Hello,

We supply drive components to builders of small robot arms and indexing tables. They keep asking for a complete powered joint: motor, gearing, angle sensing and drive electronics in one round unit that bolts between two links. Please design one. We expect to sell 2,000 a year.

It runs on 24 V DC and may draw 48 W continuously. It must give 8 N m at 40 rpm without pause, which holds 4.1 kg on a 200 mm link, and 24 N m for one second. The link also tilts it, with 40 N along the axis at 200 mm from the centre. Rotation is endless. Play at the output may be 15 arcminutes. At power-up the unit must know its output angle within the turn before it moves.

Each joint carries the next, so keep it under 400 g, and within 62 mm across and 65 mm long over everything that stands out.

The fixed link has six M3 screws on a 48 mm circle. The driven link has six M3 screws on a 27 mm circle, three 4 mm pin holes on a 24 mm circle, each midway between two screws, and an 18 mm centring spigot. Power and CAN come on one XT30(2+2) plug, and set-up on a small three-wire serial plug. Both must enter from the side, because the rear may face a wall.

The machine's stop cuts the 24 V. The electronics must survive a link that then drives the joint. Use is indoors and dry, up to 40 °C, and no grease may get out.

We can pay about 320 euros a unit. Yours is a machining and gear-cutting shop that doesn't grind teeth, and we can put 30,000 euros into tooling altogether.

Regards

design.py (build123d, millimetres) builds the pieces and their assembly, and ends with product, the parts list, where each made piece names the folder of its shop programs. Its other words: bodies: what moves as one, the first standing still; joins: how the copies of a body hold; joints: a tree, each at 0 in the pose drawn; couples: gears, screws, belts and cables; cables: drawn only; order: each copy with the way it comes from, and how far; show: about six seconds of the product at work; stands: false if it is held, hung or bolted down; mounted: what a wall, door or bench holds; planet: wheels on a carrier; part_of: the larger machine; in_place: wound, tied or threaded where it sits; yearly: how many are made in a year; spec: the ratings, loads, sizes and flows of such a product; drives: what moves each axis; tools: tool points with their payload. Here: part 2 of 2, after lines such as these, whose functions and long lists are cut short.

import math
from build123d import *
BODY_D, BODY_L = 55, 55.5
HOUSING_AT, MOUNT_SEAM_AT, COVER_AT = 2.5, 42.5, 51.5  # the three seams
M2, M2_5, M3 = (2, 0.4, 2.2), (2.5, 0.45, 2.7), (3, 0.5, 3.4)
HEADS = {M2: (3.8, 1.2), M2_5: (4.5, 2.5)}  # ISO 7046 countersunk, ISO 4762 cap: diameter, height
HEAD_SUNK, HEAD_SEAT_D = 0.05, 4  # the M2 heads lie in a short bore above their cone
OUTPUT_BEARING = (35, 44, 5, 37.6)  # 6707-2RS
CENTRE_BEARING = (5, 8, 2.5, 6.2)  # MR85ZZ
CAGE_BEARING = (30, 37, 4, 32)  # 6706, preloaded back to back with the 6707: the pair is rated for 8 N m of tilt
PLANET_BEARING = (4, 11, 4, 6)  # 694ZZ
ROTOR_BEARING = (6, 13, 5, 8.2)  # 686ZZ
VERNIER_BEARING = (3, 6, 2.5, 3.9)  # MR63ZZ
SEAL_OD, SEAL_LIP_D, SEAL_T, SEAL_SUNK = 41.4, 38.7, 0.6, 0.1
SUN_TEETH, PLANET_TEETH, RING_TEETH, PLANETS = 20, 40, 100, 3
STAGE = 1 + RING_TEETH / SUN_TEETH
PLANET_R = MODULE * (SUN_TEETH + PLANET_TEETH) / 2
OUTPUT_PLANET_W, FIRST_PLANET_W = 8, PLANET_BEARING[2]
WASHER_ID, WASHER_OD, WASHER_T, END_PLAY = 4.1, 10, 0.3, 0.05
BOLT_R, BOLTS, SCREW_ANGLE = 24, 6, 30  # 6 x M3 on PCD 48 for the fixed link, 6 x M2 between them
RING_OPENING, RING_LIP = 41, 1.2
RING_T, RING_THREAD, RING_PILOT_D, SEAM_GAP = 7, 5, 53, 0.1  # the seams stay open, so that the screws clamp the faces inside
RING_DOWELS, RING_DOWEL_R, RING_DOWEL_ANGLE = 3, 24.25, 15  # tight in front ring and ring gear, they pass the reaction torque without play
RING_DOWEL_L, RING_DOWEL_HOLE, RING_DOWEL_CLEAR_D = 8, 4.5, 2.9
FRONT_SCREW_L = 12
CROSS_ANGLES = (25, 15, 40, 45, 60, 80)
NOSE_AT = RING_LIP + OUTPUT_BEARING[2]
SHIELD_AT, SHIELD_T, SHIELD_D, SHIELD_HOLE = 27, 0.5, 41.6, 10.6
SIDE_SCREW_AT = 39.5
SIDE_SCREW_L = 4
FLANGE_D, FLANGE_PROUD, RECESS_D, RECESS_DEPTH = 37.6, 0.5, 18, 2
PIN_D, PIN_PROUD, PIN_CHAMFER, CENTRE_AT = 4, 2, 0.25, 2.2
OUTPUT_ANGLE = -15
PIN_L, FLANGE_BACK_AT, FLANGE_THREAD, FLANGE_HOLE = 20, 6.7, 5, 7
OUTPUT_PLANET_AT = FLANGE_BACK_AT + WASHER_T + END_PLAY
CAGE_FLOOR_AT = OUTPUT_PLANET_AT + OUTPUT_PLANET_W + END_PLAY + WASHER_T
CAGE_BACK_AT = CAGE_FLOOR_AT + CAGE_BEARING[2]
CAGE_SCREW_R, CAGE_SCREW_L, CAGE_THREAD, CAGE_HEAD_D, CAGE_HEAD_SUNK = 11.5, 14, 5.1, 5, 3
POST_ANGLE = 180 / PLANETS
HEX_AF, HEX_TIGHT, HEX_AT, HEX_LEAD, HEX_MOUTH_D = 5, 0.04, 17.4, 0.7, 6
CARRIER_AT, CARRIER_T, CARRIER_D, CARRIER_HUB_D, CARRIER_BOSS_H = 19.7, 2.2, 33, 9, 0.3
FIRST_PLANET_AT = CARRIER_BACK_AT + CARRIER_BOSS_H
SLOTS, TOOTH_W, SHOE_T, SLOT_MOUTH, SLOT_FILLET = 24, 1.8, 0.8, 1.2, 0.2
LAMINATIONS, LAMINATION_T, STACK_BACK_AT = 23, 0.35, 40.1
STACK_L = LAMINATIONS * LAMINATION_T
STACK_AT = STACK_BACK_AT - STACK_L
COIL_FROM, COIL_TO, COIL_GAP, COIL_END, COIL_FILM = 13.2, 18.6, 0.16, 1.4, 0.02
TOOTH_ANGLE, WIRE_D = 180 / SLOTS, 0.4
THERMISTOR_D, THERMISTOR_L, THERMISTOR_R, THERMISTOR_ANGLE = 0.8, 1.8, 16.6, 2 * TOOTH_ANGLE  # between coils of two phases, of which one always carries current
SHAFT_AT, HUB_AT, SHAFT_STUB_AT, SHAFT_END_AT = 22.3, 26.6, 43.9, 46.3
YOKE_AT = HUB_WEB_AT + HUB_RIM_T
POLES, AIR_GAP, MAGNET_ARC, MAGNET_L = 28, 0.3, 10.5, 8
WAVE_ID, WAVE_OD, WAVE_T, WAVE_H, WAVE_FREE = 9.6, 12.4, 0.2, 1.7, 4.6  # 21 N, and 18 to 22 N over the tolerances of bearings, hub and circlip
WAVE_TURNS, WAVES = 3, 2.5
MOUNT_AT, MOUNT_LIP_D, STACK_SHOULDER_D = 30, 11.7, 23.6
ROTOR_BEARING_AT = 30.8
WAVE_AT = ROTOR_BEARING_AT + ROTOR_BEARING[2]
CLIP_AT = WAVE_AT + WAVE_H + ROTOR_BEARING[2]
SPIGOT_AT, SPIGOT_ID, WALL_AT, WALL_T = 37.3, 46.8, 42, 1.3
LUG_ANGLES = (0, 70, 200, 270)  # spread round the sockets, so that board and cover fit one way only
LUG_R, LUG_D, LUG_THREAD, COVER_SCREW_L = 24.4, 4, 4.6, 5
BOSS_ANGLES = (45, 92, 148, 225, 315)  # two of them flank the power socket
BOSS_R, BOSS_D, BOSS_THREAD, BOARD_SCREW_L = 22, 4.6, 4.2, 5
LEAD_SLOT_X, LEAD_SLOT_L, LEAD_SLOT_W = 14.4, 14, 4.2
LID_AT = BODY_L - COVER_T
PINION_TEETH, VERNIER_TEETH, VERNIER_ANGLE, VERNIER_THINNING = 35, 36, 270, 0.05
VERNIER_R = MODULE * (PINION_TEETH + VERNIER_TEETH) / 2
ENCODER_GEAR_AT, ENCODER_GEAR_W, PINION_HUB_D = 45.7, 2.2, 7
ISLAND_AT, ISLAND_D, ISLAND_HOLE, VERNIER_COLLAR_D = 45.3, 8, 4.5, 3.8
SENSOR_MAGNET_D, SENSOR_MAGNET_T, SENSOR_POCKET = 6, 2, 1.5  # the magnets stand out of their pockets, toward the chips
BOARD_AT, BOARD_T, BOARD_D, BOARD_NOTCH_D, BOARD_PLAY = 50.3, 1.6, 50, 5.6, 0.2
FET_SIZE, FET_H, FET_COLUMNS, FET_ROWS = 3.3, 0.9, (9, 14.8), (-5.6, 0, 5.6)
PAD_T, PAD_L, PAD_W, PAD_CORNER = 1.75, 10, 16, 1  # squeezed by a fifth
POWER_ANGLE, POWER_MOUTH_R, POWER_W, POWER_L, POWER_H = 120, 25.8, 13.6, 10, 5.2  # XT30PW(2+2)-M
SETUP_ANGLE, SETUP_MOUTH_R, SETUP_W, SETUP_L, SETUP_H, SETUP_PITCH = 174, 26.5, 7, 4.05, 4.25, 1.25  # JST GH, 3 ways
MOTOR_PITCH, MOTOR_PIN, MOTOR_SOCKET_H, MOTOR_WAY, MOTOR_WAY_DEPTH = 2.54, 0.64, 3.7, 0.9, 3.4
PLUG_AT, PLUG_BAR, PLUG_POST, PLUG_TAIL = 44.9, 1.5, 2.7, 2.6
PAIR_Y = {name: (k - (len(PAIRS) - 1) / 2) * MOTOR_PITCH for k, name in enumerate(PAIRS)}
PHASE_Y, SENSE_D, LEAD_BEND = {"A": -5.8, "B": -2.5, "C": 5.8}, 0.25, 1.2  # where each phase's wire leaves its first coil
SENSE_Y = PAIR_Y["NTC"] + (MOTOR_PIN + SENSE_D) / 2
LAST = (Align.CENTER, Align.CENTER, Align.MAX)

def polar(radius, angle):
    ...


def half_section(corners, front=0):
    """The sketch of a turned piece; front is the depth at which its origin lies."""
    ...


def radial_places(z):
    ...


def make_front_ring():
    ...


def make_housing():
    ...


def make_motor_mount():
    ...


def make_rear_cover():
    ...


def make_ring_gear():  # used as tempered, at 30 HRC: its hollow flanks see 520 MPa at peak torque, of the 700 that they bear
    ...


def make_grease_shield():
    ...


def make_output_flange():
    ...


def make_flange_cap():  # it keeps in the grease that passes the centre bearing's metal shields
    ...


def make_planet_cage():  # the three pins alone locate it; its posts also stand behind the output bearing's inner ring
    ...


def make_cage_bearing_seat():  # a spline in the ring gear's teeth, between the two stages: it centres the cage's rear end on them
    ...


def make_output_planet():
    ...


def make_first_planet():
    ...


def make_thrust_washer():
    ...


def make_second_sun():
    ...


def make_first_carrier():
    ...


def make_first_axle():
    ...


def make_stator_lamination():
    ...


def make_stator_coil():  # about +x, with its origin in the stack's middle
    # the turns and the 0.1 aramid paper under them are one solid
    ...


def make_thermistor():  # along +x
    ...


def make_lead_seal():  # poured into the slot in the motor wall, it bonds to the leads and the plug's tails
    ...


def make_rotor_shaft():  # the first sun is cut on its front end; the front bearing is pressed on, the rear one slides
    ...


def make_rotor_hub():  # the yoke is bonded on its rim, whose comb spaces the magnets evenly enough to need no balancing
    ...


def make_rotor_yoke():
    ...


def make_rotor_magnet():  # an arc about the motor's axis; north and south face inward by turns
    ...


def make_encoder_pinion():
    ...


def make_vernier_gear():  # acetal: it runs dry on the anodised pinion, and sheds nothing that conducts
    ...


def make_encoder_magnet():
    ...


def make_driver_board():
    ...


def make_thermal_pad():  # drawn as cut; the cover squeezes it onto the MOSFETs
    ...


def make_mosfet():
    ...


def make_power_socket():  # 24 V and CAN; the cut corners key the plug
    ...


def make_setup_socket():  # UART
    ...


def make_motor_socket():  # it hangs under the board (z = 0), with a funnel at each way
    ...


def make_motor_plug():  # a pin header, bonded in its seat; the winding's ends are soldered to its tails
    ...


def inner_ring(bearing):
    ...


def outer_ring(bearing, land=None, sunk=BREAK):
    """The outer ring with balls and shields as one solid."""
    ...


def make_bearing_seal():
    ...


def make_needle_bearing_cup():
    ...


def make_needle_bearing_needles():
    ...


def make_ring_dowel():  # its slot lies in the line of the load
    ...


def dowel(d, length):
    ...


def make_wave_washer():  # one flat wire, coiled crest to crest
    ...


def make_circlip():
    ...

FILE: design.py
def cross_recess(d, top):
    """The cross recess of a screw of diameter d, down from z = top."""
    with BuildPart(mode=Mode.PRIVATE) as recess:
        with BuildSketch(Plane.XY.offset(top)):
            Rectangle(1.1 * d, 0.32 * d)
            Rectangle(0.32 * d, 1.1 * d)
            Rectangle(0.62 * d, 0.62 * d, rotation=45)
        extrude(amount=-0.55 * d)
        with Locations((0, 0, top)):
            Cone(0.18 * d, 0.6 * d, 0.55 * d, align=LAST, mode=Mode.INTERSECT)
    return recess.part


def countersunk_screw(thread, length):
    d, (head, high), recess = thread[0], HEADS[thread], cross_recess(thread[0], 0)
    with BuildPart() as screw:
        revolve(half_section([(0, 0), (head, 0), (head, (head - d) / 2 - high), (d, -high), (d, -length, thread[1] / 2), (0, -length)]), axis=Axis.Z)
        add(recess, mode=Mode.SUBTRACT)
    return screw.part


def cap_screw(thread, length):
    d, (head, high) = thread[0], HEADS[thread]
    with BuildPart() as screw:
        revolve(half_section([(0, high), (head, high, high / 10), (head, 0), (d, 0), (d, -length, thread[1] / 2), (0, -length)]), axis=Axis.Z)
        with BuildSketch(Plane.XY.offset(high)):
            RegularPolygon(0.4 * d, 6, major_radius=False)
        extrude(amount=-0.55 * high, mode=Mode.SUBTRACT)
    return screw.part


def pan_screw(thread, length):
    d = thread[0]
    recess = cross_recess(d, 0.8 * d)
    with BuildPart() as screw:
        revolve(half_section([(0, 0.8 * d), (2 * d, 0.8 * d), (2 * d, 0), (d, 0), (d, -length, thread[1] / 2), (0, -length)]), axis=Axis.Z)
        fillet(screw.edges().filter_by(GeomType.CIRCLE).sort_by(Axis.Z)[-1], 0.4 * d)
        add(recess, mode=Mode.SUBTRACT)
    return screw.part


# ---------------------------------------------------------------- assembly

LYING = Pos(0, 0, BODY_D / 2) * Rot(-90, 0, 0)


def at(depth, angle=0, radius=0, spin=None):
    """A place at that depth and radius; the piece is turned by spin, or else by the angle."""
    return LYING * Pos(*polar(radius, angle), depth) * Rot(0, 0, angle if spin is None else spin)


def sun_angle(carrier):
    """Where a sun stands in mesh when its carrier stands at that angle."""
    return 180 / SUN_TEETH + STAGE * carrier


def on_axles(depth, carrier):
    """The three places on a carrier, each turned as its planet meshes with the ring."""
    angles = [carrier + k * 360 / PLANETS for k in range(PLANETS)]
    return [at(depth, a, PLANET_R, a * (1 - RING_TEETH / PLANET_TEETH)) for a in angles]


def around(count, start=0):
    return [start + k * 360 / count for k in range(count)]


CARRIER_ANGLE = sun_angle(OUTPUT_ANGLE)
ROTOR_ANGLE = sun_angle(CARRIER_ANGLE)
VERNIER_SPIN = VERNIER_ANGLE + 180 + 180 / VERNIER_TEETH - (ROTOR_ANGLE - VERNIER_ANGLE) * PINION_TEETH / VERNIER_TEETH
SENSOR_MAGNET_AT = ENCODER_GEAR_AT + ENCODER_GEAR_W - SENSOR_POCKET
COIL_BACK_AT = STACK_BACK_AT + COIL_END
THERMISTOR_AT = STACK_BACK_AT + math.sqrt((COIL_END + THERMISTOR_D / 2) ** 2 - (COIL_END + COIL_GAP / 2) ** 2)
FLIP = Rot(180, 0, 0)

if __name__ == "__main__":
    front_screw, side_screw, cover_screw = (countersunk_screw(M2, length) for length in (FRONT_SCREW_L, SIDE_SCREW_L, COVER_SCREW_L))
    cage_screw, board_screw = cap_screw(M2_5, CAGE_SCREW_L), pan_screw(M2, BOARD_SCREW_L)
    pin, ring_dowel = dowel(PIN_D, PIN_L), make_ring_dowel()
    output_planet, first_planet, washer, axle = make_output_planet(), make_first_planet(), make_thrust_washer(), make_first_axle()
    cup, needles, seal = make_needle_bearing_cup(), make_needle_bearing_needles(), make_bearing_seal()
    lamination, coil, magnet, sensor_magnet, mosfet = make_stator_lamination(), make_stator_coil(), make_rotor_magnet(), make_encoder_magnet(), make_mosfet()
    rotor_inner, rotor_outer, planet_inner, planet_outer = inner_ring(ROTOR_BEARING), outer_ring(ROTOR_BEARING), inner_ring(PLANET_BEARING), outer_ring(PLANET_BEARING)
    posts, rotor_seats = around(PLANETS, OUTPUT_ANGLE + POST_ANGLE), (ROTOR_BEARING_AT, WAVE_AT + WAVE_H)
    assembly = Compound(children=[
        at(HOUSING_AT) * make_housing(),  # Housing-1
        at(0) * make_front_ring(),  # Front ring-1
        *[at(HEAD_SUNK, a, BOLT_R, -cross) * FLIP * front_screw for a, cross in zip(around(BOLTS, SCREW_ANGLE), CROSS_ANGLES)],  # Front screw
        *[at(RING_T - RING_DOWEL_HOLE, a, RING_DOWEL_R) * ring_dowel for a in around(RING_DOWELS, RING_DOWEL_ANGLE)],  # Ring dowel
        at(NOSE_AT) * make_ring_gear(),  # Ring gear-1
        at(SHIELD_AT) * make_grease_shield(),  # Grease shield-1
        at(RING_LIP) * outer_ring(OUTPUT_BEARING, SEAL_OD, SEAL_SUNK + SEAL_T),  # Output bearing outer ring-1
        at(RING_LIP) * inner_ring(OUTPUT_BEARING),  # Output bearing inner ring-1
        *[place * seal for place in (at(RING_LIP + SEAL_SUNK), at(NOSE_AT - SEAL_SUNK) * FLIP)],  # Output bearing seal
        at(-FLANGE_PROUD, OUTPUT_ANGLE) * make_output_flange(),  # Output flange-1
        *[place * pin for place in on_axles(-FLANGE_PROUD - PIN_PROUD, OUTPUT_ANGLE)],  # Output pin
        at(NOSE_AT, OUTPUT_ANGLE) * make_planet_cage(),  # Planet cage-1
        *[at(CAGE_BACK_AT - CAGE_HEAD_SUNK, a, CAGE_SCREW_R) * cage_screw for a in posts],  # Cage screw
        *[place * output_planet for place in on_axles(OUTPUT_PLANET_AT, OUTPUT_ANGLE)],  # Output planet
        *[place * cup for place in on_axles(OUTPUT_PLANET_AT, OUTPUT_ANGLE)],  # Needle bearing cup
        *[place * needles for place in on_axles(OUTPUT_PLANET_AT, OUTPUT_ANGLE)],  # Needle bearing needles
        *[place * washer for depth in (FLANGE_BACK_AT, CAGE_FLOOR_AT - WASHER_T) for place in on_axles(depth, OUTPUT_ANGLE)],  # Thrust washer
        at(CENTRE_AT) * outer_ring(CENTRE_BEARING),  # Centre bearing outer ring-1
        at(CENTRE_AT) * inner_ring(CENTRE_BEARING),  # Centre bearing inner ring-1
        at(RECESS_DEPTH - FLANGE_PROUD) * make_flange_cap(),  # Flange cap-1
        at(CAGE_FLOOR_AT) * outer_ring(CAGE_BEARING),  # Cage bearing outer ring-1
        at(CAGE_FLOOR_AT) * inner_ring(CAGE_BEARING),  # Cage bearing inner ring-1
        at(CAGE_FLOOR_AT) * make_cage_bearing_seat(),  # Cage bearing seat-1
        at(CENTRE_AT, CARRIER_ANGLE) * make_second_sun(),  # Second sun-1
        at(HEX_AT, CARRIER_ANGLE) * make_first_carrier(),  # First carrier-1
        *[place * axle for place in on_axles(CARRIER_AT, CARRIER_ANGLE)],  # First axle
        *[place * first_planet for place in on_axles(FIRST_PLANET_AT, CARRIER_ANGLE)],  # First planet
        *[place * planet_outer for place in on_axles(FIRST_PLANET_AT, CARRIER_ANGLE)],  # Planet bearing outer ring
        *[place * planet_inner for place in on_axles(FIRST_PLANET_AT, CARRIER_ANGLE)],  # Planet bearing inner ring
        at(MOUNT_AT) * make_motor_mount(),  # Motor mount-1
        *[LYING * place * Pos(0, 0, -HEAD_SUNK) * side_screw for place in radial_places(SIDE_SCREW_AT)],  # Side screw
        *[at(STACK_BACK_AT - (k + 1) * LAMINATION_T) * lamination for k in range(LAMINATIONS)],  # Stator lamination
        *[at(STACK_AT + STACK_L / 2, a) * coil for a in around(SLOTS, TOOTH_ANGLE)],  # Stator coil
        at(THERMISTOR_AT, THERMISTOR_ANGLE, THERMISTOR_R) * make_thermistor(),  # Thermistor-1
        at(WALL_AT, 0, LEAD_SLOT_X) * make_lead_seal(),  # Lead seal-1
        *[at(depth) * rotor_outer for depth in rotor_seats],  # Rotor bearing outer ring
        *[at(depth) * rotor_inner for depth in rotor_seats],  # Rotor bearing inner ring
        at(WAVE_AT) * make_wave_washer(),  # Wave washer-1
        at(CLIP_AT, ROTOR_ANGLE) * make_circlip(),  # Circlip-1
        at(SHAFT_AT, ROTOR_ANGLE) * make_rotor_shaft(),  # Rotor shaft-1
        at(HUB_AT, ROTOR_ANGLE) * make_rotor_hub(),  # Rotor hub-1
        at(YOKE_AT) * make_rotor_yoke(),  # Rotor yoke-1
        *[at(STACK_AT, a) * magnet for a in around(POLES, ROTOR_ANGLE - MAGNET_ARC / 2)],  # Rotor magnet
        at(SHAFT_STUB_AT, ROTOR_ANGLE) * make_encoder_pinion(),  # Encoder pinion-1
        at(ISLAND_AT - VERNIER_BEARING[2], VERNIER_ANGLE, VERNIER_R, VERNIER_SPIN) * make_vernier_gear(),  # Vernier gear-1
        at(ISLAND_AT - VERNIER_BEARING[2], VERNIER_ANGLE, VERNIER_R) * outer_ring(VERNIER_BEARING),  # Vernier bearing outer ring-1
        at(ISLAND_AT - VERNIER_BEARING[2], VERNIER_ANGLE, VERNIER_R) * inner_ring(VERNIER_BEARING),  # Vernier bearing inner ring-1
        *[at(SENSOR_MAGNET_AT, VERNIER_ANGLE, radius) * sensor_magnet for radius in (0, VERNIER_R)],  # Encoder magnet
        at(BOARD_AT) * make_driver_board(),  # Driver board-1
        *[at(BOARD_AT + BOARD_T, a, BOSS_R) * board_screw for a in BOSS_ANGLES],  # Board screw
        *[at(BOARD_AT + BOARD_T) * Pos(x, y) * mosfet for y in FET_ROWS for x in FET_COLUMNS],  # MOSFET
        at(BOARD_AT, POWER_ANGLE, POWER_MOUTH_R) * make_power_socket(),  # Power socket-1
        at(BOARD_AT, SETUP_ANGLE, SETUP_MOUTH_R) * make_setup_socket(),  # Setup socket-1
        at(BOARD_AT, 0, LEAD_SLOT_X) * make_motor_socket(),  # Motor socket-1
        at(PLUG_AT, 0, LEAD_SLOT_X) * make_motor_plug(),  # Motor plug-1
        at(LID_AT - PAD_T, 0, sum(FET_COLUMNS) / 2) * make_thermal_pad(),  # Thermal pad-1
        at(COVER_AT + SEAM_GAP) * make_rear_cover(),  # Rear cover-1
        *[at(BODY_L - HEAD_SUNK, a, LUG_R) * cover_screw for a in LUG_ANGLES],  # Cover screw
    ])


# ---------------------------------------------------------------- product

AHEAD, BEHIND = [0, -1, 0], [0, 1, 0]
EACH = range(1, PLANETS + 1)


def point(depth, angle=0, radius=0):
    return [round(v, 3) for v in at(depth, angle, radius).position]


def outward(angle):
    x, y = polar(1, angle)
    return [round(x, 4), 0, round(-y, 4)]


def copies(name, last, first=1):
    return [f"{name}-{k}" for k in range(first, last + 1)]


def made(folder, material, finish):
    return {"folder": folder, "material": material, "finish": finish}


def bought(name, material, finish, grams, **more):
    return {"bought": name, "material": material, "finish": finish, "grams": grams, **more}


def ball_bearing(piece, name, grams):
    return {f"{piece} outer ring": bought(name, "bearing steel", "bright steel", round(0.65 * grams, 2)),
            f"{piece} inner ring": bought(name, "bearing steel", "bright steel", round(0.35 * grams, 2))}


def countersunk(thread, length, grams):
    return bought(f"ISO 7046 countersunk cross-recess screw M{thread[0]}x{length}, A2, with locking patch", "stainless steel", "bright steel", grams,
                  threads=[{"male": True, "d": thread[0], "pitch": thread[1], "from": [0, 0, -HEADS[thread][1]], "to": [0, 0, -length]}])


def rings(piece, k=1):
    return [f"{piece} outer ring-{k}", f"{piece} inner ring-{k}"]


def put(names, way=None, travel=30):
    return {"put": [names] if isinstance(names, str) else names, **({"from": way, "travel": travel} if way else {})}


def hinge(name, on, depth, angle=0, radius=0):
    return {"name": name, "type": "hinge", "on": on, "moves": name, "at": point(depth, angle, radius), "axis": AHEAD}


def waypoint(x, y, depth, way):
    """A cable's point and direction on the housing; way is (x, y, depth) too."""
    dx, dy, down = Vector(way).normalized()
    return ["housing", [round(v, 3) for v in (at(depth) * Pos(x, y)).position], [round(v, 3) for v in (dx, down, -dy)]]


def phase_lead(phase):
    """From a phase's first coil, through the lead seal, to the wrap of wire that joins its two tails of the motor plug."""
    y, pair, floor, reach = PHASE_Y[phase], PAIR_Y[phase], WALL_AT + WALL_T, (MOTOR_PITCH - MOTOR_PIN) / 2
    toward, level = (0, pair - y, 0), floor + LEAD_BEND
    lead = [waypoint(LEAD_SLOT_X, y, COIL_BACK_AT, (0, 0, 1)), waypoint(LEAD_SLOT_X, y, floor, (0, 0, 1)), waypoint(LEAD_SLOT_X, pair, level, toward)]
    wrap = [waypoint(LEAD_SLOT_X + side * reach, pair, level, (1, 0, 0)) for side in (-1, 1)]
    return [{"d": WIRE_D, "finish": "copper", "through": way} for way in (lead, wrap)]


def thermistor_lead(side):
    """From the bead, over the coil's end and through the lead seal, to lie along its tail of the motor plug."""
    x, low = LEAD_SLOT_X + side * MOTOR_PITCH / 2, COIL_BACK_AT + SENSE_D / 2
    return {"d": SENSE_D, "finish": "white plastic", "through": [
        waypoint(*polar(THERMISTOR_R, THERMISTOR_ANGLE), THERMISTOR_AT + SENSE_D, (*polar(-1, THERMISTOR_ANGLE), 0.3)), waypoint(x, SENSE_Y + 3 * SENSE_D, low, (0, -1, 0)),
        waypoint(x, SENSE_Y, low + 3 * SENSE_D, (0, 0, 1)), waypoint(x, SENSE_Y, WALL_AT + WALL_T + LEAD_BEND, (0, 0, 1))]}


def winding_links(first, way, layer):
    """A phase's wire from coil to coil, in the gutter behind the stack, and on to the star point; first: the angle of the tooth that its lead feeds."""
    touch, gutter, depth = COIL_FROM - WIRE_D / 2, (COIL_FROM + STACK_SHOULDER_D / 2) / 2, lambda k: STACK_BACK_AT + k * WIRE_D + WIRE_D / 2
    teeth = [first + way * (pair + 2 * TOOTH_ANGLE * second) for pair in around(4) for second in (0, 1)]
    star = teeth[-1] + way * ((way * (-2 * TOOTH_ANGLE - teeth[-1])) % 360)
    on = lambda radius, angle, k=layer: waypoint(*polar(radius, angle), depth(k), (*polar(1, angle + 90 * way), 0))
    links = [[on(touch, a), *[on(gutter, (a + b) / 2)] * (abs(b - a) > 2 * TOOTH_ANGLE), on(touch, b)] for a, b in zip(teeth, teeth[1:])]
    links.append([on(touch, teeth[-1]), on(gutter, (teeth[-1] + star) / 2), on(gutter, star, 1)])
    return [{"d": WIRE_D, "finish": "copper", "through": link} for link in links]


OUTPUT_BEARING_NAME = "thin section bearing 6707-2RS, 35 x 44 x 5"
NEEDLE_BEARING_NAME = "drawn cup needle bearing HK0408, 4 x 8 x 8"
BLACK = "black anodised"
OUTPUT_AXLES, FIRST_AXLES = around(PLANETS, OUTPUT_ANGLE), around(PLANETS, CARRIER_ANGLE)
MIDDLE_LAMINATION = f"Stator lamination-{LAMINATIONS // 2}"

product = {
    "name": "AK45-36 robot joint actuator",
    "yearly": 2000,
    "part_of": "robot arm",
    "stands": False,
    "mounted": ["Front ring-1"],
    "pieces": {
        "Housing": made("housing", "aluminium 6061-T6", "grey anodised"),
        "Front ring": made("front_ring", "aluminium 6061-T6", BLACK),
        "Motor mount": made("motor_mount", "aluminium 6061-T6", "light grey anodised"),
        "Rear cover": made("rear_cover", "aluminium 6061-T6", BLACK),
        "Output flange": made("output_flange", "aluminium 7075-T6", BLACK),
        "Planet cage": made("planet_cage", "aluminium 7075-T6", "aluminium"),
        "Ring gear": made("ring_gear", "alloy steel 42CrMo4", "steel"),
        "Grease shield": made("grease_shield", "aluminium 5052-H32", "aluminium"),
        "Flange cap": made("flange_cap", "aluminium 5052-H32", "aluminium"),
        "Output planet": made("output_planet", "case-hardening steel 16MnCr5", "steel"),
        "First planet": made("first_planet", "case-hardening steel 16MnCr5", "steel"),
        "Thrust washer": made("thrust_washer", "phosphor bronze", "bronze"),
        "Second sun": made("second_sun", "case-hardening steel 16MnCr5", "bright steel"),
        "First carrier": made("first_carrier", "alloy steel 42CrMo4", "steel"),
        "First axle": made("first_axle", "bearing steel 100Cr6", "bright steel"),
        "Stator lamination": made("stator_lamination", "electrical steel M270-35A", "steel"),
        "Rotor shaft": made("rotor_shaft", "case-hardening steel 16MnCr5", "steel"),
        "Rotor hub": made("rotor_hub", "aluminium 7075-T6", "aluminium"),
        "Rotor yoke": made("rotor_yoke", "mild steel S235", "nickel"),
        "Encoder pinion": made("encoder_pinion", "aluminium 7075-T6", "grey anodised"),
        "Vernier gear": made("vernier_gear", "acetal (POM)", "white plastic"),
        "Driver board": made("driver_board", "FR4", "green"),
        "Thermal pad": made("thermal_pad", "silicone", "light blue rubber"),
        "Cage bearing seat": made("cage_bearing_seat", "aluminium 7075-T6", "aluminium"),
        "Stator coil": bought("enamelled copper wire 0.35, grade 2, 30 turns wound on the tooth over 0.1 aramid paper", "copper", "copper", 0.62),
        "Thermistor": bought("NTC thermistor, glass bead 0.8, 10k, B 3950", "glass", "black plastic", 0.003),
        "Lead seal": bought("neutral-cure RTV silicone, poured", "silicone", "white rubber", 0.08),
        "Rotor magnet": bought("neodymium arc magnet N42SH, 43.6 x 40.6 x 8, 10.5 degrees", "neodymium", "nickel", 0.35),
        "Encoder magnet": bought(f"neodymium disc magnet N35H, {SENSOR_MAGNET_D} x {SENSOR_MAGNET_T}, magnetised across, ground to h8", "neodymium", "nickel", 0.42),
        **ball_bearing("Output bearing", OUTPUT_BEARING_NAME, 14.6),
        "Output bearing seal": bought(OUTPUT_BEARING_NAME, "rubber NBR", "black rubber", 0.2),
        **ball_bearing("Centre bearing", "ball bearing MR85ZZ, 5 x 8 x 2.5", 0.35),
        **ball_bearing("Cage bearing", "thin section bearing 6706, 30 x 37 x 4", 7),
        **ball_bearing("Planet bearing", "ball bearing 694ZZ C3, 4 x 11 x 4", 1.7),
        **ball_bearing("Rotor bearing", "ball bearing 686ZZ, 6 x 13 x 5", 2.6),
        **ball_bearing("Vernier bearing", "ball bearing MR63ZZ, 3 x 6 x 2.5", 0.28),
        "Needle bearing cup": bought(NEEDLE_BEARING_NAME, "case-hardened sheet steel", "bright steel", 0.88),
        "Needle bearing needles": bought(NEEDLE_BEARING_NAME, "bearing steel 100Cr6 needles in a steel cage", "bright steel", 0.72),
        "Output pin": bought("hardened dowel pin 4 h6 x 20, steel", "hardened steel, 60 HRC", "bright steel", 1.97),
        "Ring dowel": bought("slotted spring pin ISO 8752 2.5 x 8, heavy duty, 4.38 kN", "spring steel", "oiled spring steel", 0.18, flexible=True),
        "Wave washer": bought(f"crest-to-crest wave spring washer {WAVE_OD} x {WAVE_ID} x {WAVE_T}, {WAVE_TURNS} turns, {WAVE_FREE} high when free, 21 N at {WAVE_H}", "spring steel", "bright steel", 0.23, flexible=True),
        "Circlip": bought("shaft circlip DIN 471 6 x 0.7, groove 5.7 x 0.8", "spring steel", "blackened spring steel", 0.143, flexible=True),
        "Front screw": countersunk(M2, FRONT_SCREW_L, 0.27),
        "Side screw": countersunk(M2, SIDE_SCREW_L, 0.11),
        "Cover screw": countersunk(M2, COVER_SCREW_L, 0.13),
        "Cage screw": {"bought": f"ISO4762 M2.5x{CAGE_SCREW_L}"},  # 12.9, set with threadlocker at 2.3 kN
        "Board screw": {"bought": f"ISO7045 M2x{BOARD_SCREW_L}"},  # set with threadlocker
        "MOSFET": bought("MOSFET CSD18543Q3A, 60 V, 8 milliohm", "epoxy and copper", "black plastic", 0.03),
        "Power socket": bought("board socket XT30PW(2+2)-M, 15 A, with two CAN contacts", "PA6 and brass", "black plastic", 1.4),
        "Setup socket": bought("board socket JST SM03B-GHS-TB, 3 ways", "PA9T and brass", "white plastic", 0.15),
        "Motor socket": bought("board socket Samtec HLE-104-02-G-DV, 2 x 4 ways at 2.54, 4.1 A a way", "LCP and beryllium copper", "black plastic", 0.3),
        "Motor plug": bought("low pin header plug Samtec TLW-104-05-G-D, 2 x 4 pins at 2.54, 5.2 A a pin", "polyester and phosphor bronze", "black plastic", 0.3),
    },
    "bodies": {
        "housing": ["Housing-1"],
        "output": ["Output flange-1", "Flange cap-1", "Planet cage-1", "Output bearing inner ring-1", "Centre bearing outer ring-1", "Cage bearing inner ring-1", *copies("Output pin", PLANETS),
                   *copies("Cage screw", PLANETS), *copies("Needle bearing needles", PLANETS), *copies("Thrust washer", 2 * PLANETS)],
        **{f"output planet {k}": [f"Output planet-{k}", f"Needle bearing cup-{k}"] for k in EACH},
        "first carrier": ["Second sun-1", "First carrier-1", "Centre bearing inner ring-1", *copies("First axle", PLANETS), *copies("Planet bearing inner ring", PLANETS)],
        **{f"first planet {k}": [f"First planet-{k}", f"Planet bearing outer ring-{k}"] for k in EACH},
        "rotor": ["Rotor shaft-1", "Rotor hub-1", "Rotor yoke-1", "Circlip-1", "Encoder pinion-1", "Encoder magnet-1", *copies("Rotor bearing inner ring", 2), *copies("Rotor magnet", POLES)],
        "vernier": ["Vernier gear-1", "Vernier bearing inner ring-1", "Encoder magnet-2"],
    },
    "joins": [  # a bearing's glue is retaining compound, the stack's and the coils' is varnish
        *[[name, ring, "press"] for name in copies("Ring dowel", RING_DOWELS) for ring in ("Front ring-1", "Ring gear-1")],
        ["Grease shield-1", "Ring gear-1", "glue"],
        ["Output bearing outer ring-1", "Front ring-1", "glue"],
        ["Output bearing inner ring-1", "Output flange-1", "glue"],
        *[[name, "Output flange-1", "press"] for name in copies("Output pin", PLANETS)],
        ["Centre bearing outer ring-1", "Output flange-1", "glue"],
        ["Flange cap-1", "Output flange-1", "glue"],
        ["Cage bearing inner ring-1", "Planet cage-1", "glue"],
        ["Cage bearing outer ring-1", "Cage bearing seat-1", "glue"],
        ["Cage bearing seat-1", "Ring gear-1", "glue"],
        ["Centre bearing inner ring-1", "Second sun-1", "press"],
        *[[f"Needle bearing cup-{k}", f"Output planet-{k}", "press"] for k in EACH],
        ["First carrier-1", "Second sun-1", "press"],
        *[[f"First axle-{k}", "First carrier-1", "press"] for k in EACH],
        *[[f"Planet bearing outer ring-{k}", f"First planet-{k}", "press"] for k in EACH],
        *[[name, "Motor mount-1", "glue"] for name in copies("Stator lamination", LAMINATIONS)],
        *[[f"Stator lamination-{k}", f"Stator lamination-{k + 1}", "glue"] for k in range(1, LAMINATIONS)],
        *[[name, MIDDLE_LAMINATION, "glue"] for name in copies("Stator coil", SLOTS)],
        *[["Thermistor-1", name, "glue"] for name in copies("Stator coil", 2)],
        ["Lead seal-1", "Motor mount-1", "glue"],
        ["Rotor bearing outer ring-2", "Motor mount-1", "glue"],  # the front one slides on the wave washer
        *[[name, "Rotor shaft-1", "press"] for name in ("Rotor bearing inner ring-1", "Rotor hub-1", "Encoder pinion-1")],
        ["Circlip-1", "Rotor shaft-1", "snap"],
        ["Rotor yoke-1", "Rotor hub-1", "glue"],
        *[[name, "Rotor yoke-1", "glue"] for name in copies("Rotor magnet", POLES)],
        ["Encoder magnet-1", "Encoder pinion-1", "glue"],
        ["Encoder magnet-2", "Vernier gear-1", "press"],
        ["Vernier bearing outer ring-1", "Motor mount-1", "glue"],
        ["Vernier bearing inner ring-1", "Vernier gear-1", "press"],
        *[[name, "Driver board-1", "solder"] for name in copies("MOSFET", 6) + ["Power socket-1", "Setup socket-1", "Motor socket-1"]],
        ["Motor plug-1", "Motor mount-1", "glue"],
        ["Thermal pad-1", "Rear cover-1", "glue"],
    ],
    "joints": [
        hinge("output", "housing", RING_LIP + OUTPUT_BEARING[2] / 2),
        *[hinge(f"output planet {k}", "output", OUTPUT_PLANET_AT + OUTPUT_PLANET_W / 2, a, PLANET_R) for k, a in zip(EACH, OUTPUT_AXLES)],
        hinge("first carrier", "output", OUTPUT_PLANET_AT + OUTPUT_PLANET_W / 2),
        *[hinge(f"first planet {k}", "first carrier", FIRST_PLANET_AT + FIRST_PLANET_W / 2, a, PLANET_R) for k, a in zip(EACH, FIRST_AXLES)],
        hinge("rotor", "housing", WAVE_AT),
        hinge("vernier", "housing", ISLAND_AT - VERNIER_BEARING[2] / 2, VERNIER_ANGLE, VERNIER_R),
    ],
    "couples": [  # each ratio is against the body that carries the joint
        *[{"follows": f"output planet {k}", "drive": "output", "ratio": -RING_TEETH / PLANET_TEETH, "between": [f"Output planet-{k}", "Ring gear-1"], "planet": True} for k in EACH],
        {"follows": "first carrier", "drive": "output", "ratio": STAGE - 1, "between": ["Second sun-1", "Output planet-1"], "planet": True},
        *[{"follows": f"first planet {k}", "drive": "output", "ratio": -STAGE * RING_TEETH / PLANET_TEETH, "between": [f"First planet-{k}", "Ring gear-1"], "planet": True} for k in EACH],
        {"follows": "rotor", "drive": "output", "ratio": STAGE**2, "between": ["Rotor shaft-1", "First planet-1"], "planet": True},
        {"follows": "vernier", "drive": "rotor", "ratio": -PINION_TEETH / VERNIER_TEETH, "between": ["Vernier gear-1", "Encoder pinion-1"]},
    ],
    "drives": [{"joint": "output", "by": [MIDDLE_LAMINATION, "Rotor yoke-1"], "rated": 8, "peak": 24, "speed": 240, "brake": False}],  # the peak takes up to 8 A in a phase, with warm magnets
    "tools": [{"on": "Output flange-1", "at": point(-FLANGE_PROUD), "payload_kg": 4.1}],  # what the rated torque holds on a driven link of 200 mm
    # Rails: 24 V, 2 A rated and 7 A peak, from the robot's fused supply at the power socket (15 A), to the three half bridges and the gate driver;
    #   3.3 V, 0.15 A, from the board's step-down converter, to controller, CAN transceiver and both angle sensors.
    # Motor: each phase's wire is soldered to two pins of the motor plug (8.2 A together), whose socket lies under the half bridges; a four-terminal shunt
    #   gives each its own pair of sense lines. A phase has a pair of neighbouring teeth in each quarter, and the three ends are soldered together.
    # Thermistors: one on the winding, through the same plug, and one beside the MOSFETs, each to an analogue input; an I2t limit on each phase's
    #   measured current allows 8 A for 1.3 s, and so covers the bead's lag.
    # Encoders: on the board, over their magnets, on SPI. There is no brake or fan; the robot's stop button cuts the 24 V ahead of the power socket.
    # A load that then falls feeds the board through the motor: at 28 V the controller's comparator closes the three low-side MOSFETs, and the winding
    #   takes the energy (8 J, 2 K). The suppressor takes only spikes, and clamps at 42 V, under the 50 V of the capacitors.
    "cables": [
        *[wire for phase in PHASE_Y for wire in phase_lead(phase)], thermistor_lead(-1), thermistor_lead(1),
        *winding_links(-3 * TOOTH_ANGLE, -1, 0), *winding_links(-TOOTH_ANGLE, 1, 1), *winding_links(3 * TOOTH_ANGLE, 1, 2),
    ],
    "order": [
        {"group": "stator", "steps": [
            put("Stator lamination-1"),
            *[put(name, AHEAD, 5) for name in copies("Stator lamination", LAMINATIONS, 2)],
            *[{"put": [name], "in_place": "wound"} for name in copies("Stator coil", SLOTS)],
            put("Thermistor-1", BEHIND, 5)]},
        {"group": "rotor", "steps": [  # the bearing is pressed on by its inner ring; the north poles go in first, then the south poles
            put("Rotor hub-1"), put("Rotor shaft-1", AHEAD), put(rings("Rotor bearing"), BEHIND), put("Rotor yoke-1", BEHIND, 8),
            *[put(copies("Rotor magnet", POLES)[pole::2], BEHIND, 12) for pole in (0, 1)]]},
        {"group": "vernier", "steps": [put("Vernier gear-1"), put("Encoder magnet-2", BEHIND, 5), put(rings("Vernier bearing"), AHEAD, 5)]},
        # the winding's ends come up through the slot and are soldered to the plug before it is seated; the seal is poured through the slot's open ends
        {"group": "motor", "steps": [  # the rotor slides in without force; the shaft's front end is backed while the pinion is pressed on
            put("Motor mount-1"), put(rings("Rotor bearing", 2), AHEAD), put("Wave washer-1", AHEAD), put("@stator", AHEAD), put("Motor plug-1", BEHIND),
            {"put": ["Lead seal-1"], "in_place": "poured"}, put("@rotor", AHEAD), put("Circlip-1", BEHIND),
            put("Encoder pinion-1", BEHIND), put("Encoder magnet-1", BEHIND), put("@vernier", BEHIND)]},
        {"group": "driver", "steps": [put("Driver board-1"), put(copies("MOSFET", 6), BEHIND, 5), put(["Power socket-1", "Setup socket-1", "Motor socket-1"], AHEAD, 8)]},
        *[{"group": f"output planet {k}", "steps": [put(f"Output planet-{k}"), put([f"Needle bearing cup-{k}", f"Needle bearing needles-{k}"], BEHIND, 12)]} for k in EACH],
        *[{"group": f"first planet {k}", "steps": [put(f"First planet-{k}"), put(rings("Planet bearing", k), BEHIND, 8)]} for k in EACH],
        {"group": "flange", "steps": [put("Output flange-1"), put(copies("Output pin", PLANETS), BEHIND)]},  # the pins stop on the press's anvil
        {"group": "cage", "steps": [put("Planet cage-1"), put(rings("Cage bearing"), BEHIND, 8), put("Cage bearing seat-1", BEHIND, 8)]},

        {"group": "first stage", "steps": [
            put("First carrier-1"), put("Second sun-1", AHEAD, 8), *[put(f"@first planet {k}", BEHIND, 8) for k in EACH], put(copies("First axle", PLANETS), BEHIND, 12)]},
        {"group": "cover", "steps": [put("Rear cover-1"), put("Thermal pad-1", AHEAD, 8)]},
        put("Front ring-1"), put(rings("Output bearing") + copies("Output bearing seal", 2), BEHIND), put("Ring gear-1", BEHIND), put(copies("Ring dowel", RING_DOWELS), BEHIND),
        put("@flange", AHEAD), put(copies("Thrust washer", PLANETS), BEHIND), *[put(f"@output planet {k}", BEHIND) for k in EACH], put(copies("Thrust washer", 2 * PLANETS, PLANETS + 1), BEHIND),
        # once the bearings' own bonds have cured, the seat is drawn rearward with 20 N while compound wicks into its spline and cures:
        # that preloads both output bearings back to back; the teeth are greased afterwards
        put("@cage", BEHIND), put(copies("Cage screw", PLANETS), BEHIND),
        # each stage is turned into mesh; the second sun's rear end is backed while the centre bearing is pressed on by its inner ring
        put("@first stage", BEHIND), put(rings("Centre bearing"), AHEAD), put("Flange cap-1", AHEAD), put("Grease shield-1", BEHIND), put("Housing-1", BEHIND), put(copies("Front screw", BOLTS), AHEAD),
        put("@motor", BEHIND),
        *[put(f"Side screw-{k + 1}", outward(a), 10) for k, a in enumerate(around(BOLTS, SCREW_ANGLE))],
        put("@driver", BEHIND), put(copies("Board screw", len(BOSS_ANGLES)), BEHIND), put("@cover", BEHIND), put(copies("Cover screw", len(LUG_ANGLES)), BEHIND),
    ],
    "show": [
        {"move": {"output": 90}, "seconds": 1},
        {"move": {"output": 180}, "seconds": 1},
        {"move": {"output": 0}, "seconds": 1.5},
        {"move": {"output": 360}, "seconds": 2.5, "steady": True},
    ],
    "spec": {
        "size": [BODY_D, BODY_L + FLANGE_PROUD + PIN_PROUD, BODY_D],
        "grams": 349,
        "volts": 24,
        "watts": 48,
        "mates": [["Front ring-1", "PCD 48"], ["Output flange-1", "PCD 27"]],
        "loads": [{"joint": "output", "newton_metres": 24}, {"on": "Output flange-1", "newtons": 40, "way": BEHIND, "at": point(-FLANGE_PROUD, 0, 200)}],  # peak torque; the rated tilt
    },
}
